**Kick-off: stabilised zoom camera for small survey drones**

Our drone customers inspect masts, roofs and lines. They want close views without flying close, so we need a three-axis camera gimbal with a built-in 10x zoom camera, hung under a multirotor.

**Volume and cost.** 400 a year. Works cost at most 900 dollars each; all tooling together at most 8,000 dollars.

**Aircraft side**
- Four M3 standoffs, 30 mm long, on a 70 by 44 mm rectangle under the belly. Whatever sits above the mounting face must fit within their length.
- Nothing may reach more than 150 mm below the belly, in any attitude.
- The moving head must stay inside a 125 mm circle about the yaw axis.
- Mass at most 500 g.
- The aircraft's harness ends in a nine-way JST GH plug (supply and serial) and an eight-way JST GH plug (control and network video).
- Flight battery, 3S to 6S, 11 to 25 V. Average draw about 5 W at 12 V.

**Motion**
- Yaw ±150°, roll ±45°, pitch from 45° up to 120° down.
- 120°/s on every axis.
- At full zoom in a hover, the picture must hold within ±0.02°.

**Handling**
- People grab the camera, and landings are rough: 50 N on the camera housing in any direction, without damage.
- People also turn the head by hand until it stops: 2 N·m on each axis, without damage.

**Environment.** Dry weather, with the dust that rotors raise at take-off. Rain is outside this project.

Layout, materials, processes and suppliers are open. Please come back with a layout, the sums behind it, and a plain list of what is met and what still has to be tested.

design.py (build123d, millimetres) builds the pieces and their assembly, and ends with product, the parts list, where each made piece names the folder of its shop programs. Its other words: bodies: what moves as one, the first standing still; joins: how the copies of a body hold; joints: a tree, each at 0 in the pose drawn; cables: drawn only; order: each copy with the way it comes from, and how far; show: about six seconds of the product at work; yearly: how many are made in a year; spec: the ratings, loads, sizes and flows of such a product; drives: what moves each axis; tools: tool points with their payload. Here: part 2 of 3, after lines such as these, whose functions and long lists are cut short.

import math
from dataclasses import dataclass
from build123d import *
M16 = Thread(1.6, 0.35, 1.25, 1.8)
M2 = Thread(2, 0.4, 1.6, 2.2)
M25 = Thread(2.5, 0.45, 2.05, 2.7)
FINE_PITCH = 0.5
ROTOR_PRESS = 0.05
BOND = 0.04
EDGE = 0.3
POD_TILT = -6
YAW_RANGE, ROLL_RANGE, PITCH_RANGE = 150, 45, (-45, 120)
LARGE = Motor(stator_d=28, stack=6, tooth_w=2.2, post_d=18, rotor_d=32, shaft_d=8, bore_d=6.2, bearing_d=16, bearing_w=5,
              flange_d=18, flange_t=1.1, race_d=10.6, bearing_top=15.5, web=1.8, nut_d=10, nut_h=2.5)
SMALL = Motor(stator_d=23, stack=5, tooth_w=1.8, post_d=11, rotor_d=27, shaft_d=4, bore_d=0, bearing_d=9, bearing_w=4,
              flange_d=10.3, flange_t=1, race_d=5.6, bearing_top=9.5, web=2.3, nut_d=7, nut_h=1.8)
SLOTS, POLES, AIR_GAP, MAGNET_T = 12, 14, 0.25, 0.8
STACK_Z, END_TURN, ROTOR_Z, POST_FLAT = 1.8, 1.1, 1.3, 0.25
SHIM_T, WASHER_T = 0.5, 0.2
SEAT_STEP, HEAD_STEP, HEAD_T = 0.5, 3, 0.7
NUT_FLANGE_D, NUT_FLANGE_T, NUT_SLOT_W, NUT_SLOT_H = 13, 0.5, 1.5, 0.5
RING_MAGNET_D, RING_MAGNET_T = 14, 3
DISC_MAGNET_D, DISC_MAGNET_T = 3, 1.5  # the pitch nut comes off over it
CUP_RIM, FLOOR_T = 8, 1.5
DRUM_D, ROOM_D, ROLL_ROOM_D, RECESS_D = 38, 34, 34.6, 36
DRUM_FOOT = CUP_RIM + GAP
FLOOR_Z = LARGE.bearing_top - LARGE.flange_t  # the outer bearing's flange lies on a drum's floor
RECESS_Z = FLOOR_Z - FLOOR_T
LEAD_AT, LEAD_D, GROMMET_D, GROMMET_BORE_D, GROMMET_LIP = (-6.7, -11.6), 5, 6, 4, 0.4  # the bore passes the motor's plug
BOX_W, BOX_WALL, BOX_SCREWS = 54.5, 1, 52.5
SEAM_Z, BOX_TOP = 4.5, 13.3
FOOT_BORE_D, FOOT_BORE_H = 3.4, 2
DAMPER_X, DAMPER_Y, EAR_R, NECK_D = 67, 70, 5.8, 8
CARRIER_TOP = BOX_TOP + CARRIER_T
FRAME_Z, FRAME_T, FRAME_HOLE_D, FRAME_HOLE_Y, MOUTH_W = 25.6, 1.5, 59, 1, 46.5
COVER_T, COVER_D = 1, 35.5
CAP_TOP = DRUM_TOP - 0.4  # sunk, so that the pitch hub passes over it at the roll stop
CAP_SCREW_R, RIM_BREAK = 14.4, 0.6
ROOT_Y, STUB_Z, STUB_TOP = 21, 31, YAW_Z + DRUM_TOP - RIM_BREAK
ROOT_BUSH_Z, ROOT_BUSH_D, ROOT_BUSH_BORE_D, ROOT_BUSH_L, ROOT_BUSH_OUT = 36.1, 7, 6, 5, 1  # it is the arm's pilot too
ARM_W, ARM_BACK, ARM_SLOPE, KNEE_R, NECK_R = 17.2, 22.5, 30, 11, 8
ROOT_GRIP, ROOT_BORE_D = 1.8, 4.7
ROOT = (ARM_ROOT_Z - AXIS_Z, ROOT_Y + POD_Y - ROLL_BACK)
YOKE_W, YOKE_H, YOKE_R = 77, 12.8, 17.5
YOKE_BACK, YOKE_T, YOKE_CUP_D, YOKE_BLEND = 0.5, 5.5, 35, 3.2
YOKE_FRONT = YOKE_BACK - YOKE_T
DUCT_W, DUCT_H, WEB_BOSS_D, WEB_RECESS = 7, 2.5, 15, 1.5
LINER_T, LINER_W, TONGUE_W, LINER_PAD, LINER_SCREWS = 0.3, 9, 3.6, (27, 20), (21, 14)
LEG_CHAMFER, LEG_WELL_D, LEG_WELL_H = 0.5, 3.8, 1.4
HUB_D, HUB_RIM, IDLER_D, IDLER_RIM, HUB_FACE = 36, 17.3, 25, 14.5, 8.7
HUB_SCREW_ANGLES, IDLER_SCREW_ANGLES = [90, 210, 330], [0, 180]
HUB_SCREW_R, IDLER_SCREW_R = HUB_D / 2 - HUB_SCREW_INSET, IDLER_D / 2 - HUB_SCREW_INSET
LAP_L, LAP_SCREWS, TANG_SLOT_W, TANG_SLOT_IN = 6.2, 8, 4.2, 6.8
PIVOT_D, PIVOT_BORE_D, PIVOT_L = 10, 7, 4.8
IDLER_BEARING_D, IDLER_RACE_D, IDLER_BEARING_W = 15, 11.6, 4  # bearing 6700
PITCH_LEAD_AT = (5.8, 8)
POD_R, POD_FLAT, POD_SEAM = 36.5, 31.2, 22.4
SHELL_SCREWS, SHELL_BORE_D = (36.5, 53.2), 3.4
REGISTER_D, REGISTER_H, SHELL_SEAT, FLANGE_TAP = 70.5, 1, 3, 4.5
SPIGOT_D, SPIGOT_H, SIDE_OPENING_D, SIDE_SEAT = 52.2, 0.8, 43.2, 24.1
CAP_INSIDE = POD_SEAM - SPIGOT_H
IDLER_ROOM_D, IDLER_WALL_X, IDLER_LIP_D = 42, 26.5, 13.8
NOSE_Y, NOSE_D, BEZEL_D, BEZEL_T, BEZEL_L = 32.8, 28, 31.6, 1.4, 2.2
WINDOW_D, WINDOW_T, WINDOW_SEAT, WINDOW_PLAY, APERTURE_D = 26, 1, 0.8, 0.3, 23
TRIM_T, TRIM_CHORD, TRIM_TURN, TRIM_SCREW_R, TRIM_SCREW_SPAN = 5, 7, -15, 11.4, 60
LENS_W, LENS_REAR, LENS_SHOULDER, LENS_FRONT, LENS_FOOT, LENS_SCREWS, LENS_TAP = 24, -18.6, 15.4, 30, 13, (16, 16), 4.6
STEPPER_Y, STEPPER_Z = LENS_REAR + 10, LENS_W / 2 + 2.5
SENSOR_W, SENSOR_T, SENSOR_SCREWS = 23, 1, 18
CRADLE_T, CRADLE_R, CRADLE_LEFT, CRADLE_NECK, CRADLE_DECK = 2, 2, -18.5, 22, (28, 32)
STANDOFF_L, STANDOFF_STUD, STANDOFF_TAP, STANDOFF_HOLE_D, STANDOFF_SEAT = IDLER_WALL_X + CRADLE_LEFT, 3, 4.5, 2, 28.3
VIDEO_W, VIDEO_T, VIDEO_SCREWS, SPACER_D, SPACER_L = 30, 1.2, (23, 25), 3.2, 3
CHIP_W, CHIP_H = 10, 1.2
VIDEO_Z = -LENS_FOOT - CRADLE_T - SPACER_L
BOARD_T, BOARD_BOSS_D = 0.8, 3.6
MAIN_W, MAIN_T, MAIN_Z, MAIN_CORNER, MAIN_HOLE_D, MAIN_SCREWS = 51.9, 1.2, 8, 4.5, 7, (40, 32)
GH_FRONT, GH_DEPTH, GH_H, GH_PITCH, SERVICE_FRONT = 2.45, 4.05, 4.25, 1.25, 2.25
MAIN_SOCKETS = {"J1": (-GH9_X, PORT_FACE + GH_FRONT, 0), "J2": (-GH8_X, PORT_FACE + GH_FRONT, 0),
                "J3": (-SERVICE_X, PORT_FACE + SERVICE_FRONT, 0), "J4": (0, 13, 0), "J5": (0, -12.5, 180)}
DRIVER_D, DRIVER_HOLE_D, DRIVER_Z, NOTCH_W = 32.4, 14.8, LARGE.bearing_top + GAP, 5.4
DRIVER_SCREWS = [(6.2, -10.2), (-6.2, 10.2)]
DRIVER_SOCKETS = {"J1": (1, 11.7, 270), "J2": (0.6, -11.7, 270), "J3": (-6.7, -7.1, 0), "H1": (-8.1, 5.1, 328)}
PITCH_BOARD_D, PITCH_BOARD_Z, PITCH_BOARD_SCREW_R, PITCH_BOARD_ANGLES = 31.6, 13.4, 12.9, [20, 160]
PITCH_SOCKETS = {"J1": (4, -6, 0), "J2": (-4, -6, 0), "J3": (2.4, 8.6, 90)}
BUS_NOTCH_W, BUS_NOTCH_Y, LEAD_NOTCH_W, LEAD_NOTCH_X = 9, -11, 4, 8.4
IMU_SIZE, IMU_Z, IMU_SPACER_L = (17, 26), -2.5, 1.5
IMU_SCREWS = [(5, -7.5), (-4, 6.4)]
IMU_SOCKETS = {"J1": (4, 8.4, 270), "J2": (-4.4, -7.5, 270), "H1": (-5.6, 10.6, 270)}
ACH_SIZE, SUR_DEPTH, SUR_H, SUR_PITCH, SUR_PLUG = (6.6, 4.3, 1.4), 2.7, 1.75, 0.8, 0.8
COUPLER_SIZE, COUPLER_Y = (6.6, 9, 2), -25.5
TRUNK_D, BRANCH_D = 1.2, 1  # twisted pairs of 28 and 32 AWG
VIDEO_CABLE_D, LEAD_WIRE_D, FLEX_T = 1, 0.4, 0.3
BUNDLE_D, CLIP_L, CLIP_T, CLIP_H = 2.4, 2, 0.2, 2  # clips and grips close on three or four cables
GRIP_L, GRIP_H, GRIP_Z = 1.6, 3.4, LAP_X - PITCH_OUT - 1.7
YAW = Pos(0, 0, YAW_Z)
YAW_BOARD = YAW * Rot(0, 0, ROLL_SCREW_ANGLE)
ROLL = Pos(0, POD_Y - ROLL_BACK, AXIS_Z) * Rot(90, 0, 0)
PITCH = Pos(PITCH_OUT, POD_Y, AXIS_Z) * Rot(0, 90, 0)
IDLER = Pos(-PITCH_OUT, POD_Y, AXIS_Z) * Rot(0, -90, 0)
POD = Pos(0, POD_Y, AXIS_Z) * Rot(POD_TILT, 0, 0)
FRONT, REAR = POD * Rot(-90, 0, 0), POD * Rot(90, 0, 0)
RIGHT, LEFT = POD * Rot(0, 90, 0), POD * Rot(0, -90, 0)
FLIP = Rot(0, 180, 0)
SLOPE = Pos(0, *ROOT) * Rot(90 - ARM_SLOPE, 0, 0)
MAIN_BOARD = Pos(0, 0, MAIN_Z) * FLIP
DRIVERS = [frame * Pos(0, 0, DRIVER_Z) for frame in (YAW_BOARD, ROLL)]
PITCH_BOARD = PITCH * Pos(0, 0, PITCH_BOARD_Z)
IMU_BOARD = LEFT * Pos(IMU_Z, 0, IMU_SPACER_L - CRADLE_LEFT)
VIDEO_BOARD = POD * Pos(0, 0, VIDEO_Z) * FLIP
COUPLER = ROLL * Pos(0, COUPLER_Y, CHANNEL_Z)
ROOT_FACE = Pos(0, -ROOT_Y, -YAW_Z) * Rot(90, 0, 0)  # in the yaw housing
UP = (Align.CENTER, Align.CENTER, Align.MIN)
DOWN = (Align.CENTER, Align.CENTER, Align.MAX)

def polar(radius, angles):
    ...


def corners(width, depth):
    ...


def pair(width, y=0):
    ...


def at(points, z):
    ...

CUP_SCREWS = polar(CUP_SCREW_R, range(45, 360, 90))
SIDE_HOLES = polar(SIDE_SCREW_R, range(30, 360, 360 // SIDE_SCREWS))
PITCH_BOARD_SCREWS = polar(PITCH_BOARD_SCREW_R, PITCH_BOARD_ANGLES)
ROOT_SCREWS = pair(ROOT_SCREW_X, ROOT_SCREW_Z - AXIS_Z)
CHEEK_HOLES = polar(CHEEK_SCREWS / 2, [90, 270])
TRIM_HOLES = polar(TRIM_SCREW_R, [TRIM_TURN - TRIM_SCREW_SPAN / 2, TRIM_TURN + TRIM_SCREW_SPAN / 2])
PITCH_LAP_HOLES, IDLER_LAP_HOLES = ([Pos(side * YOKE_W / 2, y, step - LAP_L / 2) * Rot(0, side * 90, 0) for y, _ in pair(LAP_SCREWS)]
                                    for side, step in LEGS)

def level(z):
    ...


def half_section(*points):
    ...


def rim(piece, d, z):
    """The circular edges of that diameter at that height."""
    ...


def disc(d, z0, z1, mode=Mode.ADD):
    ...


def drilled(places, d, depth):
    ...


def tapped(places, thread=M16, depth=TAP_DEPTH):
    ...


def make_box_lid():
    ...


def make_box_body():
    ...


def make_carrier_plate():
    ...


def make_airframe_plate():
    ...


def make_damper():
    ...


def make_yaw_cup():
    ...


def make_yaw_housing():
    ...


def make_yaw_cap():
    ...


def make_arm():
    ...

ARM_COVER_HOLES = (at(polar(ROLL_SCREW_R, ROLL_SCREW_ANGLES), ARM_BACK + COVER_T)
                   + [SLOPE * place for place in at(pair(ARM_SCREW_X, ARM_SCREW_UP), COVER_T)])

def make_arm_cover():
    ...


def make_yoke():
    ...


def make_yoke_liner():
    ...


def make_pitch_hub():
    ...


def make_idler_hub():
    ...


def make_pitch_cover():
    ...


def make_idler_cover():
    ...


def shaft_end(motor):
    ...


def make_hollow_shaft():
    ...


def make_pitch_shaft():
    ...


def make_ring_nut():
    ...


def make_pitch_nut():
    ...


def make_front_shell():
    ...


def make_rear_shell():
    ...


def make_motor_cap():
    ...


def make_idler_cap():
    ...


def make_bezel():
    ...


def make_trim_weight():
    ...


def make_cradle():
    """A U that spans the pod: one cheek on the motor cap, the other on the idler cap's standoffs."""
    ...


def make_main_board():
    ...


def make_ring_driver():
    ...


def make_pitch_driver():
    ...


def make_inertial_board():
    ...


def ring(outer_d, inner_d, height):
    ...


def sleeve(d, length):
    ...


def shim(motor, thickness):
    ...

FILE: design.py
def grommet(hole_d, wall, lip_d, bore_d):
    with BuildPart() as piece:
        disc(hole_d, 0, wall)
        for z in (-GROMMET_LIP, wall):
            disc(lip_d, z, z + GROMMET_LIP)
        disc(bore_d, -GROMMET_LIP, wall + GROMMET_LIP, Mode.SUBTRACT)
    return piece.part


def cable_clip():
    """A sprung ring on a solder foot; the cables snap in from above, and run along y."""
    with BuildPart() as clip:
        with BuildSketch(Plane.XZ):
            Rectangle(CLIP_L, CLIP_H - BUNDLE_D / 4, align=(Align.CENTER, Align.MIN))
            with Locations((0, CLIP_H)):
                Circle(BUNDLE_D / 2 + CLIP_T)
                Circle(BUNDLE_D / 2, mode=Mode.SUBTRACT)
                Rectangle(BRANCH_D - CLIP_T, BUNDLE_D, align=(Align.CENTER, Align.MIN), mode=Mode.SUBTRACT)
        extrude(amount=CLIP_L / 2, both=True)
    return clip.part


def cable_grip():
    """A bored block that fills the cable way in a hub's wall; the cables run along y."""
    with BuildPart() as grip:
        with BuildSketch(Plane.XZ):
            Rectangle(TANG_SLOT_W - BOND, GRIP_H - BOND)
            Circle(BUNDLE_D / 2, mode=Mode.SUBTRACT)
        extrude(amount=-GRIP_L)
    return grip.part


def standoff():
    with BuildPart() as piece:
        with BuildSketch():
            RegularPolygon(SPACER_D / 2, 6, major_radius=False)
        extrude(amount=STANDOFF_L)
        disc(M16.d, -STANDOFF_STUD, 0)
        drilled([Pos(0, 0, STANDOFF_L)], M16.d, STANDOFF_TAP)
    return piece.part


def stator(motor):
    """Twelve wound teeth on a laminated hub, whose bore has a flat."""
    hub, shoe = motor.post_d / 2 + 1.1, motor.stator_d / 2 - 0.7
    with BuildPart() as piece:
        with BuildSketch(level(STACK_Z)):
            Circle(motor.stator_d / 2)
            Circle(shoe, mode=Mode.SUBTRACT)
            with PolarLocations(shoe, SLOTS, 180 / SLOTS):
                Rectangle(3, 1.2, mode=Mode.SUBTRACT)
            with PolarLocations((hub + shoe) / 2, SLOTS):
                Rectangle(shoe - hub + 0.6, motor.tooth_w)
            Circle(hub)
            Circle(motor.post_d / 2, mode=Mode.SUBTRACT)
            with Locations((0, motor.post_d / 2 - POST_FLAT)):
                Rectangle(motor.post_d / 2 - 1, 2 * POST_FLAT, align=(Align.CENTER, Align.MIN))
        extrude(amount=motor.stack)
        with BuildSketch(level(STACK_Z - END_TURN)):
            Circle(shoe - 0.2)
            Circle(hub + 0.2, mode=Mode.SUBTRACT)
            with PolarLocations((hub + shoe) / 2, SLOTS, 180 / SLOTS):
                Rectangle(shoe - hub, 0.5, mode=Mode.SUBTRACT)
        extrude(amount=motor.stack + 2 * END_TURN)
    return piece.part


def rotor(motor):
    """Fourteen magnets in a steel flux ring."""
    bore = motor.stator_d / 2 + AIR_GAP
    with BuildPart() as piece:
        with BuildSketch(level(ROTOR_Z)):
            Circle((motor.rotor_d + ROTOR_PRESS) / 2)
            Circle(bore, mode=Mode.SUBTRACT)
            with PolarLocations(bore, POLES):
                Rectangle(2 * MAGNET_T, 1, mode=Mode.SUBTRACT)
        extrude(amount=STACK_Z + motor.stack - ROTOR_Z)
    return piece.part


def flanged_outer_ring(motor):
    with BuildPart() as piece:
        disc(motor.bearing_d, 0, motor.bearing_w)
        disc(motor.flange_d, 0, motor.flange_t)
        disc(motor.race_d + 0.2, 0, motor.bearing_w, Mode.SUBTRACT)
        for z in (0, motor.bearing_w - EDGE):
            disc(motor.bearing_d - 1.4, z, z + EDGE, Mode.SUBTRACT)
    return piece.part


def head_screw(thread, length, head_d, head_h):
    with BuildPart() as screw:
        disc(head_d, 0, head_h)
        disc(thread.d, -length, 0)
        chamfer(rim(screw, head_d, head_h), 0.2)
        with BuildSketch(level(head_h)):
            RegularPolygon(max(0.85, 0.46 * thread.d), 6)
        extrude(amount=-head_h / 2, mode=Mode.SUBTRACT)
    return screw.part


def countersunk_screw(length):
    """DIN 965 M1.6 with a TX5 recess, drawn as a hexagon"""
    with BuildPart() as screw:
        revolve(half_section((0, 0), (0, -length), (0.8, -length), (0.8, -0.75), (1.5, -0.05), (1.5, 0)), Axis.Z)
        with BuildSketch():
            RegularPolygon(0.75, 6)
        extrude(amount=-0.6, mode=Mode.SUBTRACT)
    return screw.part


def gh_socket(pins):
    """JST GH side-entry header, 1.25 pitch."""
    width = GH_PITCH * (pins - 1) + 4.5
    with BuildPart() as socket:
        with Locations((0, -GH_FRONT, 0)):
            Box(width, GH_DEPTH, GH_H, align=(Align.CENTER, Align.MIN, Align.MIN))
        with BuildSketch(Plane.XZ.offset(GH_FRONT)):
            with Locations((0, 1.4)):
                Rectangle(width - 2.2, 1.8)
                with GridLocations(GH_PITCH, 0, pins, 1):
                    Rectangle(0.3, 0.7, mode=Mode.SUBTRACT)
            with Locations((0, 3.2)):
                Rectangle(width - 7.4, 1.2)
            with Locations(*pair(width - 4.8, 3)):
                Rectangle(1.2, 1.6)
            with Locations(*pair(width - 1.8, 3.4)):
                Rectangle(0.9, 0.7)
        extrude(amount=-3, mode=Mode.SUBTRACT)
    return socket.part


def sur_width(pins):
    return SUR_PITCH * (pins - 1) + 3


def service_socket():
    """JST SUR side-entry header of three ways, with its mouth open."""
    with BuildPart() as socket:
        Box(sur_width(3), SUR_DEPTH, SUR_H, align=UP)
        with BuildSketch(Plane.XZ.offset(SUR_DEPTH / 2)):
            with Locations((0, 0.9)):
                RectangleRounded(3, 1.1, EDGE)
                with GridLocations(SUR_PITCH, 0, 3, 1):
                    Rectangle(0.2, 0.4, mode=Mode.SUBTRACT)
        extrude(amount=-2, mode=Mode.SUBTRACT)
    return socket.part


def ach_connector():
    """JST ACH header, four ways, with its plug of 5.4 x 1.4 pressed in from above."""
    with BuildPart() as connector:
        Box(*ACH_SIZE, align=UP)
        with BuildSketch(level(ACH_SIZE[2])):
            with GridLocations(1.2, 0, 4, 1):
                Rectangle(0.6, 2)
        extrude(amount=-EDGE, mode=Mode.SUBTRACT)
    return connector.part


def sur_connector(pins):
    """JST SUR side-entry header, 0.8 pitch, with its plug."""
    width = sur_width(pins)
    with BuildPart() as connector:
        Box(width, SUR_DEPTH, SUR_H, align=UP)
        with Locations((0, -(SUR_DEPTH + SUR_PLUG) / 2, SUR_H / 2)):
            Box(width - 1, SUR_PLUG, SUR_H - 0.4)
    return connector.part


def video_coupler():
    """JST ACH wire-to-wire receptacle, with its plug."""
    width, length, height = COUPLER_SIZE
    with BuildPart() as coupler:
        Box(width, length, height, align=UP)
        with Locations((0, length / 2, height)):
            Box(width - 1.2, ACH_SIZE[1], EDGE, align=(Align.CENTER, Align.MAX, Align.MAX), mode=Mode.SUBTRACT)
    return coupler.part


def zoom_lens():
    """Barrel, body, and two steppers with lead screws and home sensors on one flexible circuit; the optical axis is y."""
    half = LENS_W / 2
    with BuildPart() as lens:
        with BuildSketch(Plane.XZ.offset(-LENS_REAR)):
            RectangleRounded(LENS_W, LENS_W, 2)
        extrude(amount=LENS_REAR - LENS_SHOULDER)
        with BuildSketch():
            with BuildLine():
                Polyline((0, LENS_FRONT - EDGE), (0, LENS_SHOULDER), (half - 1, LENS_SHOULDER), (half - 1, LENS_FRONT - 6),
                         (half, LENS_FRONT - 6), (half, LENS_FRONT), (half - 1, LENS_FRONT), (half - 2, LENS_FRONT - 2))
                TangentArc((0, LENS_FRONT - EDGE), (half - 2, LENS_FRONT - 2), tangent=(1, 0))
            make_face()
        revolve(axis=Axis.Y)
        for x, _ in pair(half):
            with Locations((x, STEPPER_Y, STEPPER_Z)):
                Cylinder(3, 8, rotation=(90, 0, 0))
            with Locations((x, STEPPER_Y + 12, STEPPER_Z)):
                Cylinder(0.8, 16, rotation=(90, 0, 0))
            with Locations((x, STEPPER_Y + 20.5, half)):
                Box(5, 1, 4.5, align=UP)
            with Locations((x / 3, STEPPER_Y + 8, half)):
                Box(2, 3, 2, align=UP)
        with Locations((0, STEPPER_Y - 5.5, half)):
            Box(LENS_W - 4, 3, 2 * FLEX_T, align=UP)
        with Locations(*at(corners(*LENS_SCREWS), -LENS_FOOT)):
            Cylinder(BOARD_BOSS_D / 2, LENS_FOOT - half, align=UP)
        tapped([place * FLIP for place in at(corners(*LENS_SCREWS), -LENS_FOOT)], depth=LENS_TAP)
        tapped([Rot(90, 0, 0) * place for place in at(pair(SENSOR_SCREWS), -LENS_REAR)], depth=LENS_TAP)
    return lens.part


def sensor_board():
    with BuildPart() as board:
        Box(SENSOR_W, SENSOR_W, SENSOR_T, align=UP)
        with Locations((0, -7, SENSOR_T)):
            Box(12, 3, 1, align=UP)
        drilled(at(pair(SENSOR_SCREWS), SENSOR_T), M16.clear, SENSOR_T)
    return board.part


def video_board():
    """The processor looks down, toward the cradle; on top are memory, lens driver, and sockets for bus, video, sensor and lens."""
    with BuildPart() as board:
        Box(VIDEO_W, VIDEO_W, VIDEO_T, align=UP)
        Box(CHIP_W, CHIP_W, CHIP_H, align=DOWN)
        with BuildSketch(level(VIDEO_T)):
            with Locations((11, -6), (11, 2)):
                Rectangle(4, 6)
            with Locations((0, -12)):
                Rectangle(12, 3)
            with Locations((-13, -6)):
                Rectangle(3, 8)
            with Locations((-10.5, 4)):
                Rectangle(6, 6)
            with Locations((1, 2)):
                Rectangle(11.5, 13)
        extrude(amount=1.4)
        drilled(at(corners(*VIDEO_SCREWS), VIDEO_T), M16.clear, VIDEO_T)
    return board.part


def socket_place(board, sockets, name, thickness=BOARD_T):
    x, y, turn = sockets[name]
    return board * Pos(x, y, thickness) * Rot(0, 0, turn)


def bearing_places(frames, motor):
    return [frame * end for frame in frames for end in (Pos(0, 0, SHIM_T), Pos(0, 0, motor.bearing_top) * FLIP)]


BUS_SOCKETS = [socket_place(MAIN_BOARD, MAIN_SOCKETS, "J4", MAIN_T),
               *[socket_place(board, DRIVER_SOCKETS, name) for board in DRIVERS for name in ("J1", "J2")],
               *[socket_place(PITCH_BOARD, PITCH_SOCKETS, name) for name in ("J1", "J2")],
               *[socket_place(IMU_BOARD, IMU_SOCKETS, name) for name in ("J1", "J2")]]
MOTOR_SOCKETS = [*[socket_place(board, DRIVER_SOCKETS, "J3") for board in DRIVERS],
                 socket_place(PITCH_BOARD, PITCH_SOCKETS, "J3")]
CLIPS = [*[socket_place(board, DRIVER_SOCKETS, "H1") for board in DRIVERS], socket_place(IMU_BOARD, IMU_SOCKETS, "H1")]
GRIPS = [hub * Pos(0, 0.2 - d / 2, GRIP_Z) for hub, d in ((PITCH, HUB_D), (IDLER, IDLER_D))]

if __name__ == "__main__":
    cap_4, cap_5, cap_m25 = head_screw(M16, 4, 3, 1.6), head_screw(M16, 5, 3, 1.6), head_screw(M25, 6, 4.5, 2.5)
    pan_3, pan_4, pan_5, pan_6, pan_8 = (head_screw(M16, length, 3.2, 1.3) for length in (3, 4, 5, 6, 8))
    pan_m2, sunk_4, sunk_6 = head_screw(M2, 5, 4, 1.6), countersunk_screw(4), countersunk_screw(6)
    damper, hollow_shaft, ring_nut, ring_driver = make_damper(), make_hollow_shaft(), make_ring_nut(), make_ring_driver()
    large_stator, large_rotor = stator(LARGE), rotor(LARGE)
    large_outer, small_outer = flanged_outer_ring(LARGE), flanged_outer_ring(SMALL)
    large_inner, small_inner = (ring(m.race_d, m.shaft_d, m.bearing_w) for m in (LARGE, SMALL))
    large_shim, small_shim = (shim(m, SHIM_T) for m in (LARGE, SMALL))
    large_washer, small_washer = (shim(m, WASHER_T) for m in (LARGE, SMALL))
    large_spacer, small_spacer = (shim(m, m.bearing_top - SHIM_T - 2 * m.bearing_w) for m in (LARGE, SMALL))
    ring_magnet, cradle_standoff = ring(RING_MAGNET_D, LARGE.nut_d, RING_MAGNET_T), standoff()
    long_spacer, short_spacer = (ring(SPACER_D, M16.clear, length) for length in (SPACER_L, IMU_SPACER_L))
    shaft_sleeve = sleeve(LARGE.bore_d, shaft_end(LARGE) + LARGE.web + HEAD_T)
    lead_grommet, clip, grip = grommet(LEAD_D, FLOOR_T, GROMMET_D, GROMMET_BORE_D), cable_clip(), cable_grip()
    bus_connector, motor_connector = ach_connector(), sur_connector(3)
    large_joints, nut_z = (YAW, ROLL), LARGE.bearing_top + WASHER_T
    assembly = Compound(children=[
        Location() * make_box_body(),  # Box body-1
        Location() * make_box_lid(),  # Box lid-1
        *[place * FLIP * cap_5 for place in at(corners(BOX_SCREWS, BOX_SCREWS), FOOT_BORE_H)],  # Cap screw long
        MAIN_BOARD * make_main_board(),  # Main board-1
        socket_place(MAIN_BOARD, MAIN_SOCKETS, "J1", MAIN_T) * gh_socket(9),  # Supply socket-1
        socket_place(MAIN_BOARD, MAIN_SOCKETS, "J2", MAIN_T) * gh_socket(8),  # Control socket-1
        socket_place(MAIN_BOARD, MAIN_SOCKETS, "J3", MAIN_T) * service_socket(),  # Service socket-1
        socket_place(MAIN_BOARD, MAIN_SOCKETS, "J5", MAIN_T) * sur_connector(4),  # Video connector-1
        *[place * bus_connector for place in BUS_SOCKETS],  # Bus connector
        *[place * motor_connector for place in MOTOR_SOCKETS],  # Motor connector
        *[place * clip for place in CLIPS],  # Cable clip
        *[place * grip for place in GRIPS],  # Cable grip
        MAIN_BOARD * grommet(MAIN_HOLE_D, MAIN_T, MAIN_HOLE_D + 1.5, BUNDLE_D),  # Base grommet-1
        *[MAIN_BOARD * place * pan_4 for place in at(corners(*MAIN_SCREWS), MAIN_T)],  # Pan screw
        Pos(0, 0, BOX_TOP) * make_carrier_plate(),  # Carrier plate-1
        *[place * cap_4 for place in at(corners(BOX_SCREWS, BOX_SCREWS), CARRIER_TOP)],  # Cap screw short
        *[place * damper for place in at(corners(DAMPER_X, DAMPER_Y), (CARRIER_TOP + FRAME_Z) / 2)],  # Damper
        Pos(0, 0, FRAME_Z) * make_airframe_plate(),  # Airframe plate-1
        YAW * make_yaw_cup(),  # Yaw cup-1
        *[place * FLIP * pan_m2 for place in at(CUP_SCREWS, BOX_TOP - BOX_WALL)],  # Cup screw
        YAW * make_yaw_housing(),  # Yaw housing-1
        YAW * ROOT_FACE * Pos(0, ROOT_BUSH_Z, ROOT_BUSH_OUT) * FLIP * ring(ROOT_BUSH_D, ROOT_BUSH_BORE_D, ROOT_BUSH_L),  # Root cable bush-1
        YAW * Pos(0, 0, CAP_TOP - COVER_T) * make_yaw_cap(),  # Yaw cap-1
        *[YAW * place * sunk_4 for place in at(pair(2 * CAP_SCREW_R), CAP_TOP)],  # Cover screw
        *[frame * hollow_shaft for frame in large_joints],  # Hollow shaft
        *[frame * Pos(0, 0, -LARGE.web - HEAD_T) * shaft_sleeve for frame in large_joints],  # Shaft cable bush
        *[frame * large_rotor for frame in large_joints],  # Rotor
        *[frame * large_stator for frame in large_joints],  # Stator
        *[frame * Pos(*LEAD_AT, RECESS_Z) * lead_grommet for frame in (YAW_BOARD, ROLL)],  # Lead grommet
        *[frame * large_shim for frame in large_joints],  # Shim

        *[place * large_inner for place in bearing_places(large_joints, LARGE)],  # Bearing inner ring
        *[place * large_outer for place in bearing_places(large_joints, LARGE)],  # Bearing outer ring
        *[frame * Pos(0, 0, LARGE.bearing_top) * large_washer for frame in large_joints],  # Nut washer
        *[frame * Pos(0, 0, SHIM_T + LARGE.bearing_w) * large_spacer for frame in large_joints],  # Bearing spacer
        *[frame * Pos(0, 0, nut_z) * ring_nut for frame in large_joints],  # Ring nut
        *[frame * Pos(0, 0, nut_z + NUT_FLANGE_T) * ring_magnet for frame in large_joints],  # Encoder ring magnet
        *[place * ring_driver for place in DRIVERS],  # Ring driver
        *[board * place * pan_3 for board in DRIVERS for place in at(DRIVER_SCREWS, BOARD_T)],  # Pan screw short
        ROLL * make_arm(),  # Arm-1
        *[ROLL * place * cap_m25 for place in at(ROOT_SCREWS, ROOT[1] + ROOT_GRIP)],  # Root screw
        COUPLER * video_coupler(),  # Video coupler-1
        ROLL * make_arm_cover(),  # Arm cover-1
        *[ROLL * place * sunk_4 for place in ARM_COVER_HOLES],  # Cover screw
        ROLL * make_yoke(),  # Yoke-1
        ROLL * make_yoke_liner(),  # Yoke liner-1
        *[ROLL * place * FLIP * pan_3 for place in at(corners(*LINER_SCREWS), YOKE_FRONT - LINER_T)],  # Pan screw short
        *[ROLL * place * sunk_6 for place in PITCH_LAP_HOLES],  # Leg screw
        PITCH * make_pitch_hub(),  # Pitch hub-1
        PITCH * make_pitch_shaft(),  # Pitch shaft-1
        PITCH * rotor(SMALL),  # Pitch rotor-1
        PITCH * stator(SMALL),  # Pitch stator-1
        PITCH * Pos(*PITCH_LEAD_AT, HUB_FACE) * lead_grommet,  # Lead grommet-3
        PITCH * small_shim,  # Pitch shim-1
        *[place * small_inner for place in bearing_places([PITCH], SMALL)],  # Pitch bearing inner ring
        *[place * small_outer for place in bearing_places([PITCH], SMALL)],  # Pitch bearing outer ring
        PITCH * Pos(0, 0, SMALL.bearing_top) * small_washer,  # Pitch nut washer-1
        PITCH * Pos(0, 0, SHIM_T + SMALL.bearing_w) * small_spacer,  # Pitch bearing spacer-1
        PITCH * Pos(0, 0, SMALL.bearing_top + WASHER_T) * make_pitch_nut(),  # Pitch nut-1
        PITCH * Pos(0, 0, shaft_end(SMALL)) * ring(DISC_MAGNET_D, 0, DISC_MAGNET_T),  # Encoder disc magnet-1
        PITCH_BOARD * make_pitch_driver(),  # Pitch driver-1
        *[PITCH * place * pan_3 for place in at(PITCH_BOARD_SCREWS, PITCH_BOARD_Z + BOARD_T)],  # Pan screw short
        PITCH * Pos(0, 0, HUB_RIM) * make_pitch_cover(),  # Pitch cover-1
        *[PITCH * place * sunk_4 for place in at(polar(HUB_SCREW_R, HUB_SCREW_ANGLES), HUB_RIM + COVER_T)],  # Cover screw
        IDLER * make_idler_hub(),  # Idler hub-1
        IDLER * Pos(0, 0, HUB_FACE - PIVOT_L) * sleeve(PIVOT_BORE_D, PIVOT_L + FLOOR_T),  # Pivot cable bush-1
        IDLER * Pos(0, 0, IDLER_RIM) * make_idler_cover(),  # Idler cover-1
        *[IDLER * place * sunk_4 for place in at(polar(IDLER_SCREW_R, IDLER_SCREW_ANGLES), IDLER_RIM + COVER_T)],  # Cover screw
        LEFT * Pos(0, 0, POD_FLAT - IDLER_BEARING_W) * ring(IDLER_RACE_D, PIVOT_D, IDLER_BEARING_W),  # Idler bearing inner ring-1
        LEFT * Pos(0, 0, POD_FLAT - IDLER_BEARING_W) * ring(IDLER_BEARING_D, IDLER_RACE_D + 0.2, IDLER_BEARING_W),  # Idler bearing outer ring-1
        FRONT * make_front_shell(),  # Front shell-1
        REAR * make_rear_shell(),  # Rear shell-1
        *[REAR * place * cap_5 for place in at(corners(*SHELL_SCREWS), SHELL_SEAT)],  # Cap screw long
        RIGHT * make_motor_cap(),  # Motor cap-1
        LEFT * make_idler_cap(),  # Idler cap-1
        *[side * place * cap_5 for side in (RIGHT, LEFT) for place in at(SIDE_HOLES, SIDE_SEAT)],  # Cap screw long
        LEFT * Pos(0, 0, IDLER_WALL_X - TRIM_T) * make_trim_weight(),  # Trim weight-1
        *[LEFT * place * FLIP * pan_8 for place in at(TRIM_HOLES, IDLER_WALL_X - TRIM_T)],  # Trim screw
        FRONT * Pos(0, 0, NOSE_Y) * make_bezel(),  # Bezel-1
        FRONT * Pos(0, 0, NOSE_Y - WINDOW_SEAT - WINDOW_T) * ring(WINDOW_D, 0, WINDOW_T),  # Window-1
        POD * make_cradle(),  # Cradle-1
        *[LEFT * place * cradle_standoff for place in at(CHEEK_HOLES, -CRADLE_LEFT)],  # Cradle standoff
        *[LEFT * place * cap_5 for place in at(CHEEK_HOLES, STANDOFF_SEAT)],  # Cap screw long
        *[RIGHT * place * FLIP * cap_5 for place in at(CHEEK_HOLES, CAP_INSIDE - CRADLE_T)],  # Cap screw long
        POD * zoom_lens(),  # Zoom lens-1
        *[POD * place * FLIP * pan_6 for place in at(corners(*LENS_SCREWS), -LENS_FOOT - CRADLE_T)],  # Pan screw long
        REAR * Pos(0, 0, -LENS_REAR) * sensor_board(),  # Image sensor-1
        *[REAR * place * pan_5 for place in at(pair(SENSOR_SCREWS), SENSOR_T - LENS_REAR)],  # Pan screw medium
        POD * Pos(0, 0, VIDEO_Z + CHIP_H) * Box(CHIP_W, CHIP_W, SPACER_L - CHIP_H, align=UP),  # Thermal pad-1
        *[POD * place * long_spacer for place in at(corners(*VIDEO_SCREWS), VIDEO_Z)],  # Video spacer
        VIDEO_BOARD * video_board(),  # Video module-1
        *[VIDEO_BOARD * place * pan_6 for place in at(corners(*VIDEO_SCREWS), VIDEO_T)],  # Pan screw long
        *[IMU_BOARD * place * short_spacer for place in at(IMU_SCREWS, -IMU_SPACER_L)],  # Board spacer
        IMU_BOARD * make_inertial_board(),  # Inertial board-1
        *[IMU_BOARD * place * pan_4 for place in at(IMU_SCREWS, BOARD_T)],  # Pan screw
        *[ROLL * place * Pos(0, 0, -LEG_WELL_H) * pan_5 for place in IDLER_LAP_HOLES],  # Pan screw medium
    ])


def copies(name, first, last=None):
    return [f"{name}-{k}" for k in range(first, (last or first) + 1)]


def single(*names):
    return [f"{name}-1" for name in names]


def point(frame, *xyz):
    return [round(v, 2) for v in (frame * Pos(*xyz)).position]


def heading(frame, *xyz):
    return [round(v, 3) for v in ((frame * Pos(*xyz)).position - frame.position).normalized()]


def run(body, frame, *stations):
    """Stations of a cable, each a place and a heading in that frame."""
    return [[body, point(frame, *place), heading(frame, *way)] for place, way in stations]


def backward(stations):
    return [[body, place, [-v for v in way]] for body, place, way in reversed(stations)]


X, Y, Z = Vector(1, 0, 0), Vector(0, 1, 0), Vector(0, 0, 1)


def bus_plug(body, number, x):
    return run(body, BUS_SOCKETS[number - 1], ((x, -ACH_SIZE[1] / 2, 0.8), -Y))


def sur_plug(body, place, x=0):
    return run(body, place, ((x, -SUR_DEPTH / 2 - SUR_PLUG, SUR_H / 2), -Y))


def video_plug(y):
    return run("pod", VIDEO_BOARD, ((13, y, VIDEO_T + 0.9), -X))


def clockwise(radius, angle, z, rise=0):
    """A station on a circle round the frame's axis."""
    (x, y), = polar(1, [angle])
    return (radius * x, radius * y, z), (y, -x, rise)


def strand(body, frame, side, *stations):
    """One of three cables that run as a bundle: the bus pairs at side 1 and -1, the video cable at 0 on top of them."""
    ways = [Vector(way).normalized() for _, way in stations]
    across = [way.cross(Z).normalized() for way in ways if abs(way.Z) < 1]
    across = across[:1] * (len(ways) - len(across)) + across
    return run(body, frame, *[(Vector(place) + a * 0.6 * side + a.cross(way) * (-0.35 if side else 0.7), way)
                              for (place, _), way, a in zip(stations, ways, across)])


def in_the_clip(body, number, side):
    return strand(body, CLIPS[number - 1], side, ((0, 0, CLIP_H), Y))


def slack_loop(number, side):
    """Out of the yaw or roll shaft, high over its nut, and round the drum to the driver's clip."""
    high = ARM_BACK - 1.7
    return (strand("arm", (YAW_BOARD, ROLL)[number - 1], side, ((0, 0, high - 4.4), Z), ((4.4, 0, high), X), clockwise(9.6, -45, high),
                   clockwise(9.8, -110, high), clockwise(9.8, -165, high - 0.6, -0.2)) + in_the_clip("arm", number, side))


def over_the_screw(number, side):
    """A bus pair's way from the clip to the driver's socket."""
    return strand("arm", DRIVERS[number - 1] * Pos(*DRIVER_SCREWS[1]), side, ((1, 0, BOARD_T + 2.4), X + 0.8 * Y))


def round_the_driver(frame):
    """The video cable's way from the clip to the arm's side of a drum."""
    return run("arm", frame, *(clockwise(11.4, angle, DRIVER_Z + 3.1) for angle in (85, 25, -35)))


def through_the_base(side):
    """From under the main board, through the grommet that grips it; above it the bus pairs change sides, past the video cable."""
    x, y, way = -0.6 * side, 0.35 if side else -0.7, 1 if side else -1
    (u, v), = polar({-1: 1.4, 1: 0, 0: -1.4}[side], [60])
    return run("base", Location(), ((x, y + 3.6 * way, MAIN_Z - 4.8), -way * Y), ((x, y, MAIN_Z - MAIN_T), Z), ((u, v, BOX_TOP), Z))


def up_the_arm(side):
    """Through the root bush and along the arm's channel, side by side."""
    x = 1.15 * side
    return (run("arm", Location(), ((x, 0.5 - ROOM_D / 2, ROOT_BUSH_Z + 0.6), (0, -1, -0.2)), ((x, -ROOT_Y, ROOT_BUSH_Z - 0.4), -Y))
            + run("arm", ROLL * SLOPE, ((x, 8, -2.4), Y), ((x, 26, -2 if side else -3.6), Y)))


def along_the_yoke(leg, y, end_y, end_out=0):
    """From beside the roll shaft along the duct, and round the bow of a leg to its place in the hub's cable way."""
    inset = YOKE_T - DUCT_H / 2
    return run("yoke", ROLL, ((leg * 4.6, y, YOKE_FRONT + 0.8), leg * X), ((leg * (YOKE_W / 2 - YOKE_R), y, YOKE_BACK - inset), leg * X),
               ((leg * (YOKE_W / 2 - inset + end_out), end_y, YOKE_BACK - YOKE_R), -Z))


def into_the_yoke(leg, y, *end):
    return run("yoke", ROLL, ((leg * 0.5, y, -0.2), -Z)) + along_the_yoke(leg, y, *end)


def in_the_pitch_hub(number, x, z):
    """Through the grip, up the notch in the pitch driver, and to one of its sockets."""
    socket = PITCH_SOCKETS[f"J{number - 5}"][0]
    return (run("yoke", GRIPS[0], ((x, 0, z + 0.2), Y), ((x, GRIP_L, z), Y))
            + run("yoke", PITCH, ((0.55 * socket + x / 2, BUS_NOTCH_Y - 2.2 - z, PITCH_BOARD_Z), (socket / 8, 0.6, 1)))
            + backward(bus_plug("yoke", number, z)))


def pitch_loop(side):
    """From the idler's grip through the pivot, and round the idler cap's room to the inertial board's clip."""
    high, grip = IDLER_WALL_X - 1.8, 0.2 - IDLER_D / 2
    return (strand("yoke", IDLER, side, ((0, grip, GRIP_Z), Y), ((0, grip + GRIP_L, GRIP_Z), Y), ((0, -4, IDLER_RIM - 2), Y),
                   ((0, -0.3, IDLER_RIM - 5), (0, 0.2, -1)))
            + strand("pod", LEFT, side, ((0, 0, high + 3.8), -Z), ((0, -4, high), -Y), clockwise(12.5, -115, high),
                     clockwise(14.5, -165, high), clockwise(15, 155, high - 0.7, -0.15)) + in_the_clip("pod", 3, side))


def cable(d, finish, *parts):
    return {"d": d, "finish": finish, "through": [station for part in parts for station in part]}


def bus_cables(finish, side):
    """One twisted pair of each bus lead: side -1 joins pins 1 and 2 of the plugs at its ends, side 1 pins 3 and 4."""
    t, x, over = side * TRUNK_D / 2, side * BRANCH_D / 2, DRIVER_Z + 3
    return [
        cable(TRUNK_D, finish, bus_plug("base", 1, t), through_the_base(side), slack_loop(1, side), over_the_screw(1, side),
              backward(bus_plug("arm", 2, t))),
        cable(TRUNK_D, finish, bus_plug("arm", 3, t), up_the_arm(side),
              run("arm", ROLL, ((2 * t, COUPLER_Y - 2, ARM_BACK - 1.7), Y), ((2 * t - 1.6, COUPLER_Y + 5, ARM_BACK - 1.9), (-0.3, 1, -0.1)),
                  ((t - 4, t - 15, over), (0, 1, -0.3))), backward(bus_plug("arm", 5, t))),
        cable(BRANCH_D, finish, bus_plug("arm", 4, x), backward(slack_loop(2, side) + over_the_screw(2, side)),
              into_the_yoke(1, -x, -0.5, x), in_the_pitch_hub(6, 0.5, x)),
        cable(BRANCH_D, finish, backward(in_the_pitch_hub(7, -0.5, x)), backward(along_the_yoke(1, 2.2 + x, 0.5, x)),
              along_the_yoke(-1, 2.2 + x, -x, 0.5), pitch_loop(side), backward(bus_plug("pod", 8, x))),
        cable(BRANCH_D, finish, bus_plug("pod", 9, x), run("pod", LEFT, ((-17, -7 - x, 20), (-1, 0, -0.8))), video_plug(-6 - x)),
    ]


def video_cables():
    """The base's lead and the head's lead, which meet in the coupler below the roll drum."""
    ends = [run("arm", COUPLER, ((0, way * COUPLER_SIZE[1] / 2, 1), Y)) for way in (-1, 1)]
    return [
        cable(VIDEO_CABLE_D, "grey plastic", sur_plug("base", socket_place(MAIN_BOARD, MAIN_SOCKETS, "J5", MAIN_T)), through_the_base(0),
              slack_loop(1, 0), round_the_driver(YAW_BOARD), run("arm", YAW_BOARD, clockwise(12.4, -90, DRIVER_Z + 3.4)), up_the_arm(0), ends[0]),
        cable(VIDEO_CABLE_D, "grey plastic", ends[1], backward(slack_loop(2, 0) + round_the_driver(ROLL)), into_the_yoke(-1, 0, 0, -0.4),
              pitch_loop(0), run("pod", LEFT, ((-3.6, 7, 23.3), -Y), ((-7.4, 3.4, 23), -X), ((-17, 2.5, 20), (-1, 0, -0.8))), video_plug(2)),
    ]


def motor_leads(body, hole, motor, floor_z, socket, reach):
    """From the coils through the grommet, and in a bow through the driver's notch that leaves room to draw the plug."""
    top = STACK_Z + motor.stack + END_TURN
    return [cable(LEAD_WIRE_D, f"{colour} plastic", run(body, hole, ((0.6 * k, 0.8, top), Z), ((0.6 * k, 0, floor_z), Z)),
                  run(body, socket, ((SUR_PITCH * k, -reach, -0.6), Z)), backward(sur_plug(body, socket, SUR_PITCH * k)))
            for k, colour in ((-1, "yellow"), (0, "blue"), (1, "white"))]


def put(names, frame=Location(), way=Z, travel=20):
    return {"put": [names] if isinstance(names, str) else names, "from": heading(frame, *way), "travel": travel}


def hook_in(names, frame, *moves):
    """A way of several straight moves, from the piece's place outward."""
    return {"put": names, "path": [[move.length * v for v in heading(frame, *move)] for move in moves]}


def group(name, first, *steps):
    return {"group": name, "steps": [{"put": [first]}, *steps]}


def bearing(name, number):
    return [f"{name} outer ring-{number}", f"{name} inner ring-{number}"]


def made(folder, material="aluminium 6061-T6", finish="black anodised", **more):
    return {"folder": folder, "material": material, "finish": finish, **more}


def bought(name, material, finish, grams, **more):
    return {"bought": name, "material": material, "finish": finish, "grams": grams, **more}


def thread(male, d, pitch, start, end):
    return {"male": male, "d": d, "pitch": pitch, "from": list(start), "to": list(end)}


def shaft_thread(motor):
    return [thread(True, motor.shaft_d, FINE_PITCH, (0, 0, shaft_end(motor)), (0, 0, motor.bearing_top - FINE_PITCH))]


def nut_thread(motor):
    return [thread(False, motor.shaft_d, FINE_PITCH, (0, 0, motor.nut_h), (0, 0, 0))]


def sunk_screw(length):
    return bought(f"countersunk screw DIN 965 TX M1.6x{length}", "steel", "blackened steel", 0.1,
                  threads=[thread(True, M16.d, M16.pitch, (0, 0, -0.75), (0, 0, -length))])


def black_screw(name):
    return {"bought": name, "finish": "blackened steel"}


SHEET = "aluminium 5052-H32"
LARGE_MOTOR = "frameless gimbal motor 2806, 12N14P, 16 ohm, 0.11 N m/A, 9 V 0.5 A"
SMALL_MOTOR = "frameless gimbal motor 2305, 12N14P, 16 ohm, 0.065 N m/A, 9 V 0.5 A"
LARGE_BEARING = "flanged ball bearing F688ZZ 8x16x5"
SMALL_BEARING = "flanged ball bearing F684ZZ 4x9x4"
IDLER_BEARING = "ball bearing 6700ZZ 10x15x4"
LENS_THREADS = ([thread(False, M16.d, M16.pitch, (x, y, -LENS_FOOT), (x, y, LENS_TAP - LENS_FOOT)) for x, y in corners(*LENS_SCREWS)]
                + [thread(False, M16.d, M16.pitch, (x, LENS_REAR, 0), (x, LENS_REAR + LENS_TAP, 0)) for x, _ in pair(SENSOR_SCREWS)])
STANDOFF_THREADS = [thread(True, M16.d, M16.pitch, (0, 0, 0), (0, 0, -STANDOFF_STUD)),
                    thread(False, M16.d, M16.pitch, (0, 0, STANDOFF_L), (0, 0, STANDOFF_L - STANDOFF_TAP))]

product = {
    "name": "Three-axis 10x zoom camera gimbal for drones",
    "yearly": 400,
    "pieces": {
        "Box body": made("box_body"),
        "Box lid": made("box_lid"),
        "Carrier plate": made("carrier_plate", SHEET),
        "Airframe plate": made("airframe_plate"),
        "Damper": made("damper", "silicone", "black rubber"),
        "Yaw cup": made("yaw_cup"),
        "Yaw housing": made("yaw_housing"),
        "Yaw cap": made("yaw_cap", SHEET),
        "Arm": made("arm"),
        "Arm cover": made("arm_cover", SHEET),
        "Yoke": made("yoke"),
        "Yoke liner": made("yoke_liner", "stainless spring steel 301", "blackened steel"),
        "Pitch hub": made("pitch_hub"),
        "Pitch cover": made("pitch_cover"),
        "Idler hub": made("idler_hub"),
        "Idler cover": made("idler_cover"),
        "Front shell": made("front_shell"),
        "Rear shell": made("rear_shell"),
        "Motor cap": made("motor_cap"),
        "Idler cap": made("idler_cap"),
        "Bezel": made("bezel"),
        "Cradle": made("cradle", SHEET, "aluminium"),
        "Trim weight": made("trim_weight", "brass C260", "brass"),
        "Hollow shaft": made("hollow_shaft", "stainless steel 303", "stainless steel", threads=shaft_thread(LARGE)),
        "Pitch shaft": made("pitch_shaft", "stainless steel 303", "stainless steel", threads=shaft_thread(SMALL)),
        "Ring nut": made("ring_nut", "brass C360", "brass", threads=nut_thread(LARGE)),
        "Pitch nut": made("pitch_nut", "brass C360", "brass", threads=nut_thread(SMALL)),
        "Main board": made("main_board", "FR4", "green plastic"),
        "Ring driver": made("ring_driver", "FR4", "green plastic"),
        "Pitch driver": made("pitch_driver", "FR4", "green plastic"),
        "Inertial board": made("inertial_board", "FR4", "green plastic"),
        "Stator": bought(LARGE_MOTOR, "steel", "copper", 15.5),
        "Rotor": bought(LARGE_MOTOR, "steel", "steel", 7.7),
        "Pitch stator": bought(SMALL_MOTOR, "steel", "copper", 11),
        "Pitch rotor": bought(SMALL_MOTOR, "steel", "steel", 5.3),
        "Bearing inner ring": bought(LARGE_BEARING, "steel", "steel", 1.2),
        "Bearing outer ring": bought(LARGE_BEARING, "steel", "steel", 2.8),
        "Pitch bearing inner ring": bought(SMALL_BEARING, "steel", "steel", 0.3),
        "Pitch bearing outer ring": bought(SMALL_BEARING, "steel", "steel", 0.8),
        "Idler bearing inner ring": bought(IDLER_BEARING, "steel", "steel", 0.7),
        "Idler bearing outer ring": bought(IDLER_BEARING, "steel", "steel", 1.2),
        "Shim": bought("shim washer 8x10x0.5", "stainless steel", "stainless steel", 0.11),
        "Pitch shim": bought("shim washer 4x6x0.5", "stainless steel", "stainless steel", 0.06),
        "Nut washer": bought("shim washer 8x10x0.2", "stainless steel", "stainless steel", 0.04),
        "Pitch nut washer": bought("shim washer 4x6x0.2", "stainless steel", "stainless steel", 0.02),
        # A spacer is one ground ring, graded in steps of 0.01: gauged on the shaft, before the outer bearing goes in, it sets the preload
        "Bearing spacer": bought("ground spacer ring 8x10x5", "stainless steel", "stainless steel", 1.1),
        "Pitch bearing spacer": bought("ground spacer ring 4x6x1", "stainless steel", "stainless steel", 0.12),
        "Encoder ring magnet": bought("ring magnet 14x10x3, NdFeB, diametral", "steel", "chrome", 1.7),
        "Encoder disc magnet": bought("disc magnet 3x1.5, NdFeB N45H, diametral", "steel", "chrome", 0.08),
        "Zoom lens": bought("10x zoom lens 4.9-49 mm with zoom and focus steppers and home sensors", "PC", "black plastic", 45, threads=LENS_THREADS),
        "Image sensor": bought("1/3 inch 4 MP image sensor module, 0.3 W", "FR4", "green plastic", 3),
        "Video module": bought("H.265 network video module with MS41929 stepper driver and 64 GB of memory, 9 V 2.5 W", "FR4",
                               "green plastic", 7),
        "Thermal pad": bought("self-adhesive thermal pad 10x10x2", "silicone", "#d9a0a0 rubber", 0.5),
        "Window": bought("coated glass window 26x1", "glass", "clear", 1.3),
        "Video spacer": bought("spacer 3.2x1.8x3", "brass", "brass", 0.14),
        "Board spacer": bought("spacer 3.2x1.8x1.5", "brass", "brass", 0.07),
        "Cradle standoff": bought("hexagon standoff M1.6x8, male and female", "brass", "brass", 0.55, threads=STANDOFF_THREADS),
        "Shaft cable bush": bought("cable bush of polyester tube 6.2x0.2, 20.7 long", "PET", "white plastic", 0.11),
        "Root cable bush": bought("plain bush 6x7x5, glass-filled", "PA6-GF30", "black plastic", 0.07),
        "Pivot cable bush": bought("cable bush of polyester tube 7x0.2, 6.3 long", "PET", "white plastic", 0.04),
        "Lead grommet": bought("grommet for a 5 hole in a 1.5 wall, bore 4", "silicone", "black rubber", 0.03),
        "Base grommet": bought("slit strain-relief grommet for a 7 hole in a 1.2 wall, bore 2.4", "silicone", "black rubber", 0.1),
        "Cable grip": bought("self-adhesive slit strain-relief block 4.2x3.4, bore 2.4", "silicone", "black rubber", 0.02),
        "Cable clip": bought("surface-mount cable clip for 2 to 3 mm, tinned", "phosphor bronze", "steel", 0.04),
        "Supply socket": bought("JST GH socket SM09B-GHS-TB", "PA6", "#d8d0b4 plastic", 0.3),
        "Control socket": bought("JST GH socket SM08B-GHS-TB", "PA6", "#d8d0b4 plastic", 0.3),
        "Service socket": bought("JST SUR socket SM03B-SURS-TF", "PA6", "#d8d0b4 plastic", 0.03),
        "Bus connector": bought("JST ACH header and plug, 4 ways, 2 A", "PA6", "white plastic", 0.08),
        "Motor connector": bought("JST SUR header and plug, 3 ways, 0.5 A", "PA6", "#d8d0b4 plastic", 0.04),
        "Video connector": bought("JST SUR header and plug, 4 ways, 0.5 A", "PA6", "#d8d0b4 plastic", 0.05),
        "Video coupler": bought("JST ACH wire-to-wire connector pair, 4 ways, 2 A", "PA6", "white plastic", 0.15),
        "Cap screw short": black_screw("ISO4762 M1.6x4"),
        "Cap screw long": black_screw("ISO4762 M1.6x5"),
        "Root screw": black_screw("ISO4762 M2.5x6"),
        "Cup screw": black_screw("ISO7045 M2x5"),
        "Pan screw short": black_screw("ISO7045 M1.6x3"),
        "Pan screw": black_screw("ISO7045 M1.6x4"),
        "Pan screw medium": black_screw("ISO7045 M1.6x5"),
        "Pan screw long": black_screw("ISO7045 M1.6x6"),
        "Trim screw": black_screw("ISO7045 M1.6x8"),
        "Cover screw": sunk_screw(4),
        "Leg screw": sunk_screw(6),
    },
    "bodies": {
        "base": ["Box body-1"],  # the airframe plate sways on its dampers, but counts as part of this body
        "arm": [*single("Arm", "Yaw housing", "Yaw cap", "Arm cover", "Video coupler", "Root cable bush"), *copies("Stator", 1, 2),
                *copies("Bearing outer ring", 1, 4), *copies("Ring driver", 1, 2), *copies("Bus connector", 2, 5),
                *copies("Motor connector", 1, 2), *copies("Pan screw short", 1, 4), *copies("Root screw", 1, 2),
                *copies("Cover screw", 1, 8), *copies("Lead grommet", 1, 2), *copies("Cable clip", 1, 2)],
        "yoke": [*single("Yoke", "Yoke liner", "Pitch hub", "Pitch cover", "Idler hub", "Idler cover", "Pitch stator",
                         "Pitch driver", "Idler bearing inner ring", "Pivot cable bush"), "Shaft cable bush-2", "Lead grommet-3",
                 "Hollow shaft-2", "Rotor-2", "Shim-2", "Bearing spacer-2", "Nut washer-2", "Ring nut-2", "Encoder ring magnet-2",
                 "Motor connector-3", *copies("Bus connector", 6, 7), *copies("Bearing inner ring", 3, 4), *copies("Cable grip", 1, 2),
                 *copies("Pitch bearing outer ring", 1, 2), *copies("Pan screw short", 5, 10), *copies("Leg screw", 1, 2),
                 *copies("Pan screw medium", 3, 4), *copies("Cover screw", 9, 13)],
        "pod": [*single("Front shell", "Rear shell", "Motor cap", "Idler cap", "Bezel", "Window", "Cradle", "Trim weight",
                        "Zoom lens", "Image sensor", "Video module", "Thermal pad", "Inertial board", "Pitch shaft",
                        "Pitch rotor", "Pitch shim", "Pitch bearing spacer", "Pitch nut washer", "Pitch nut", "Encoder disc magnet",
                        "Idler bearing outer ring"), "Cable clip-3",
                *copies("Pitch bearing inner ring", 1, 2), *copies("Bus connector", 8, 9), *copies("Video spacer", 1, 4),
                *copies("Board spacer", 1, 2), *copies("Cap screw long", 5, 24), *copies("Pan screw", 5, 6),
                *copies("Pan screw medium", 1, 2), *copies("Pan screw long", 1, 8), *copies("Cradle standoff", 1, 2),
                *copies("Trim screw", 1, 2)],
    },
    "joins": [
        ["Hollow shaft-1", "Yaw cup-1", "press"], ["Hollow shaft-2", "Yoke-1", "press"], ["Pitch shaft-1", "Motor cap-1", "press"],
        ["Rotor-1", "Yaw cup-1", "press"], ["Rotor-2", "Yoke-1", "press"], ["Pitch rotor-1", "Motor cap-1", "press"],
        ["Stator-1", "Yaw housing-1", "glue"], ["Stator-2", "Arm-1", "glue"], ["Pitch stator-1", "Pitch hub-1", "glue"],
        ["Cable grip-1", "Pitch hub-1", "glue"], ["Cable grip-2", "Idler hub-1", "glue"], ["Video coupler-1", "Arm-1", "glue"],
        # Threadlocker holds the three nuts, and every screw in metal too; the screws aren't listed
        ["Ring nut-1", "Hollow shaft-1", "glue"], ["Ring nut-2", "Hollow shaft-2", "glue"], ["Pitch nut-1", "Pitch shaft-1", "glue"],
        ["Shaft cable bush-1", "Hollow shaft-1", "glue"], ["Shaft cable bush-2", "Hollow shaft-2", "glue"],
        ["Root cable bush-1", "Yaw housing-1", "glue"], ["Pivot cable bush-1", "Idler hub-1", "glue"],
        *[[name, "Yaw housing-1", "glue"] for name in copies("Bearing outer ring", 1, 2)],
        *[[name, "Arm-1", "glue"] for name in copies("Bearing outer ring", 3, 4)],
        *[[name, "Pitch hub-1", "glue"] for name in copies("Pitch bearing outer ring", 1, 2)],
        ["Idler bearing outer ring-1", "Idler cap-1", "glue"],  # its inner ring floats on the pivot
        ["Encoder ring magnet-1", "Ring nut-1", "glue"], ["Encoder ring magnet-2", "Ring nut-2", "glue"],
        ["Encoder disc magnet-1", "Pitch shaft-1", "glue"],
        ["Window-1", "Bezel-1", "glue"], ["Bezel-1", "Front shell-1", "glue"], ["Thermal pad-1", "Cradle-1", "glue"],
        *[[name, "Main board-1", "solder"]
          for name in single("Supply socket", "Control socket", "Service socket", "Video connector", "Bus connector")],
        *[[name, "Ring driver-1", "solder"] for name in (*copies("Bus connector", 2, 3), "Motor connector-1", "Cable clip-1")],
        *[[name, "Ring driver-2", "solder"] for name in (*copies("Bus connector", 4, 5), "Motor connector-2", "Cable clip-2")],
        *[[name, "Pitch driver-1", "solder"] for name in (*copies("Bus connector", 6, 7), "Motor connector-3")],
        *[[name, "Inertial board-1", "solder"] for name in (*copies("Bus connector", 8, 9), "Cable clip-3")],
    ],
    # The ranges are the controller's; the hard stops lie 4 (yaw), 0.3 (roll) and 5 (pitch) degrees beyond
    "joints": [
        {"name": "yaw", "type": "hinge", "on": "base", "moves": "arm", "at": point(YAW, 0, 0, DRUM_FOOT), "axis": [0, 0, 1],
         "range": [-YAW_RANGE, YAW_RANGE]},
        {"name": "roll", "type": "hinge", "on": "arm", "moves": "yoke", "at": point(ROLL, 0, 0, DRUM_FOOT), "axis": [0, 1, 0],
         "range": [-ROLL_RANGE, ROLL_RANGE]},
        {"name": "pitch", "type": "hinge", "on": "yoke", "moves": "pod", "at": point(PITCH, 0, 0, HUB_FACE), "axis": [1, 0, 0],
         "range": [end - POD_TILT for end in PITCH_RANGE]},
    ],
    # Direct drives; the motors' figures are estimates for their size
    "drives": [
        {"joint": "yaw", "by": ["Rotor-1", "Stator-1"], "rated": 0.04, "peak": 0.055, "speed": 120, "brake": False},
        {"joint": "roll", "by": ["Stator-2", "Rotor-2"], "rated": 0.04, "peak": 0.055, "speed": 120, "brake": False},
        {"joint": "pitch", "by": ["Pitch stator-1", "Pitch rotor-1"], "rated": 0.025, "peak": 0.032, "speed": 120, "brake": False},
    ],
    # The camera is built in, and counts in the pod's mass
    "tools": [{"on": "Window-1", "at": point(FRONT, 0, 0, NOSE_Y - WINDOW_SEAT), "payload_kg": 0}],

    # Rails
    #   VIN   11 to 25 V, 0.45 A at 12 V (1.5 A peak): flight battery, three 1 A contacts a pole, 2 A fuse, suppressor diode (42 V)
    #   +9V   1.8 A peak: TPS54360 (60 V) on the main board, over the bus to all drivers and the camera
    #   +3V3  a regulator on each board, 40 mA at most
    # Loads
    #   yaw, roll and pitch motors, 0.5 A peak each: a DRV8311H on the joint's driver, three leads and an SUR plug
    #   yaw and roll encoders: an MA710 on the joint's driver, in about 20 to 70 mT beside the ring magnet, read over the bus
    #   pitch encoder: an MA730 on the pitch driver, in about 50 mT over the disc magnet, read over the bus
    #   gyro and accelerometer: ICM-20602 on the inertial board, the last on the bus
    #   camera, 0.3 A: a lead from the inertial board to the video module, with a serial line of its own; flat cable to the image sensor
    #   zoom and focus steppers and their two home sensors: the MS41929 on the video module, by the lens's flat cable
    #   video: two twisted pairs from the video module to the main board and its control socket, drawn as one cable
    # There is no brake, fan or stop button: each driver's processor can switch its bridge off.
    # The bus goes from board to board: main, yaw, roll, pitch, inertial. No plug is wider than 5.4, and each bush passes 5.8.
    # Each bus lead is wired pin to pin: 1 +9V, 2 command, 3 ground, 4 reply.
    # At each joint the cables have a slack loop, and are held on both sides of it by a grommet, grip or clip.
    "cables": [
        *bus_cables("black plastic", 1),  # ground twisted with the reply line, drawn as one cable
        *bus_cables("red plastic", -1),  # +9V twisted with the command line, drawn as one cable
        *video_cables(),
        *motor_leads("arm", YAW_BOARD * Pos(*LEAD_AT), LARGE, FLOOR_Z, MOTOR_SOCKETS[0], 5.6),
        *motor_leads("arm", ROLL * Pos(*LEAD_AT), LARGE, FLOOR_Z, MOTOR_SOCKETS[1], 5.6),
        *motor_leads("yoke", PITCH * Pos(*PITCH_LEAD_AT) * Rot(0, 0, 90), SMALL, HUB_FACE + FLOOR_T, MOTOR_SOCKETS[2], 8.4),
        cable(FLEX_T, "#c87820 plastic", run("pod", REAR, ((0, -8.5, SENSOR_T + 0.5 - LENS_REAR), -Y)),
              run("pod", VIDEO_BOARD, ((0, -13.5, VIDEO_T + 0.7), Y))),
        cable(FLEX_T, "#c87820 plastic",
              run("pod", POD, ((LENS_W / 2 - 2, STEPPER_Y - 5.5, LENS_W / 2 + FLEX_T), X), ((16, STEPPER_Y - 5.5, 6), -Z),
                  ((17, STEPPER_Y - 5, -LENS_FOOT - CRADLE_T), -Z)), run("pod", VIDEO_BOARD, ((-14.5, -6, VIDEO_T + 0.7), X))),
    ],
    # Sockets and clips are soldered with their board's other parts; leads and their plugs aren't listed
    # A housing goes on its shaft with the inner bearing only, so that the shaft centres the spacer; the outer bearing follows.
    "order": [
        {"put": ["Box body-1"]}, put("Carrier plate-1"), put(copies("Cap screw short", 1, 4)),
        group("yaw rotor", "Yaw cup-1", put("Hollow shaft-1", way=-Z), put("Shaft cable bush-1"), put("Rotor-1"), put("Shim-1")),
        put("@yaw rotor"), put(copies("Cup screw", 1, 4), way=-Z),
        group("main board", "Main board-1",
              put(single("Supply socket", "Control socket", "Service socket", "Video connector", "Bus connector"), MAIN_BOARD)),
        put("@main board", way=-Z), put(copies("Pan screw", 1, 4), way=-Z),
        group("yaw stator", "Yaw housing-1", put("Lead grommet-1"), put("Stator-1", way=-Z), put(bearing("Bearing", 1), way=-Z),
              put("Root cable bush-1", way=-Y)),
        put("@yaw stator"), put("Bearing spacer-1"), put(bearing("Bearing", 2)),
        put("Nut washer-1"), put("Ring nut-1"), put("Encoder ring magnet-1"),
        group("yaw driver", "Ring driver-1", put([*copies("Bus connector", 2, 3), "Motor connector-1", "Cable clip-1"])),
        put("@yaw driver"), put(copies("Pan screw short", 1, 2)),
        # The base's leads pass yaw shaft and root bush now, and end in the arm's open channel
        put("Base grommet-1", way=-Z),
        group("roll stator", "Arm-1", put("Lead grommet-2", ROLL), put("Stator-2", ROLL, -Z), put(bearing("Bearing", 3), ROLL, -Z)),
        put("@roll stator", ROLL), put(copies("Root screw", 1, 2), ROLL),
        put("Yaw cap-1"), put(copies("Cover screw", 1, 2)),
        group("head", "Motor cap-1",
              put("Pitch shaft-1", PITCH, -Z), put("Pitch rotor-1", PITCH), put("Pitch shim-1", PITCH),
              put("Cradle-1", LEFT), hook_in(copies("Cap screw long", 23, 24), LEFT, 10 * Z, 25 * X),
              put("Zoom lens-1", POD, travel=45), put(copies("Pan screw long", 1, 4), POD, -Z),
              put("Image sensor-1", REAR), put(copies("Pan screw medium", 1, 2), REAR),
              put(["Thermal pad-1", *copies("Video spacer", 1, 4)], POD, -Z), put("Video module-1", POD, -Z),
              put(copies("Pan screw long", 5, 8), POD, -Z), put(copies("Cradle standoff", 1, 2), LEFT), put(copies("Board spacer", 1, 2), LEFT),
              group("inertial board", "Inertial board-1", put([*copies("Bus connector", 8, 9), "Cable clip-3"], LEFT)),
              put("@inertial board", LEFT), put(copies("Pan screw", 5, 6), LEFT),
              # The pod's leads are plugged and clipped now; their free ends pass the idler cap and the idler hub
              group("window", "Bezel-1", put("Window-1", FRONT, -Z)),
              put("Front shell-1", FRONT, travel=40), put("@window", FRONT), put("Rear shell-1", REAR, travel=40),
              put(copies("Cap screw long", 5, 8), REAR, travel=30), put(copies("Cap screw long", 9, 14), RIGHT),
              group("idler cap", "Idler cap-1", put(bearing("Idler bearing", 1), LEFT), put("Trim weight-1", RIGHT),
                    put(copies("Trim screw", 1, 2), RIGHT)),
              put("@idler cap", LEFT), put(copies("Cap screw long", 15, 22), LEFT),
              group("pitch stator", "Pitch hub-1", put("Lead grommet-3", PITCH), put("Pitch stator-1", PITCH, -Z),
                    put(bearing("Pitch bearing", 1), PITCH, -Z)),
              put("@pitch stator", PITCH), put("Pitch bearing spacer-1", PITCH), put(bearing("Pitch bearing", 2), PITCH),
              put("Pitch nut washer-1", PITCH), put("Pitch nut-1", PITCH),
              put("Encoder disc magnet-1", PITCH), put("Idler hub-1", IDLER), put("Pivot cable bush-1", IDLER),
              # The leads lie loose under the liner; they are drawn on through duct and roll shaft as the yoke goes on, then gripped
              group("yoke", "Yoke-1", put("Hollow shaft-2", ROLL, -Z), put("Shaft cable bush-2", ROLL), put("Rotor-2", ROLL),
                    put("Shim-2", ROLL), put("Yoke liner-1", ROLL, -Z, 30), put(copies("Pan screw short", 5, 8), ROLL, -Z)),
              put("@yoke", ROLL, travel=30), put(copies("Leg screw", 1, 2), PITCH), put(copies("Pan screw medium", 3, 4), IDLER),
              hook_in(["Cable grip-1"], PITCH, 2 * Y, 15 * Z), hook_in(["Cable grip-2"], IDLER, 2 * Y, 15 * Z),
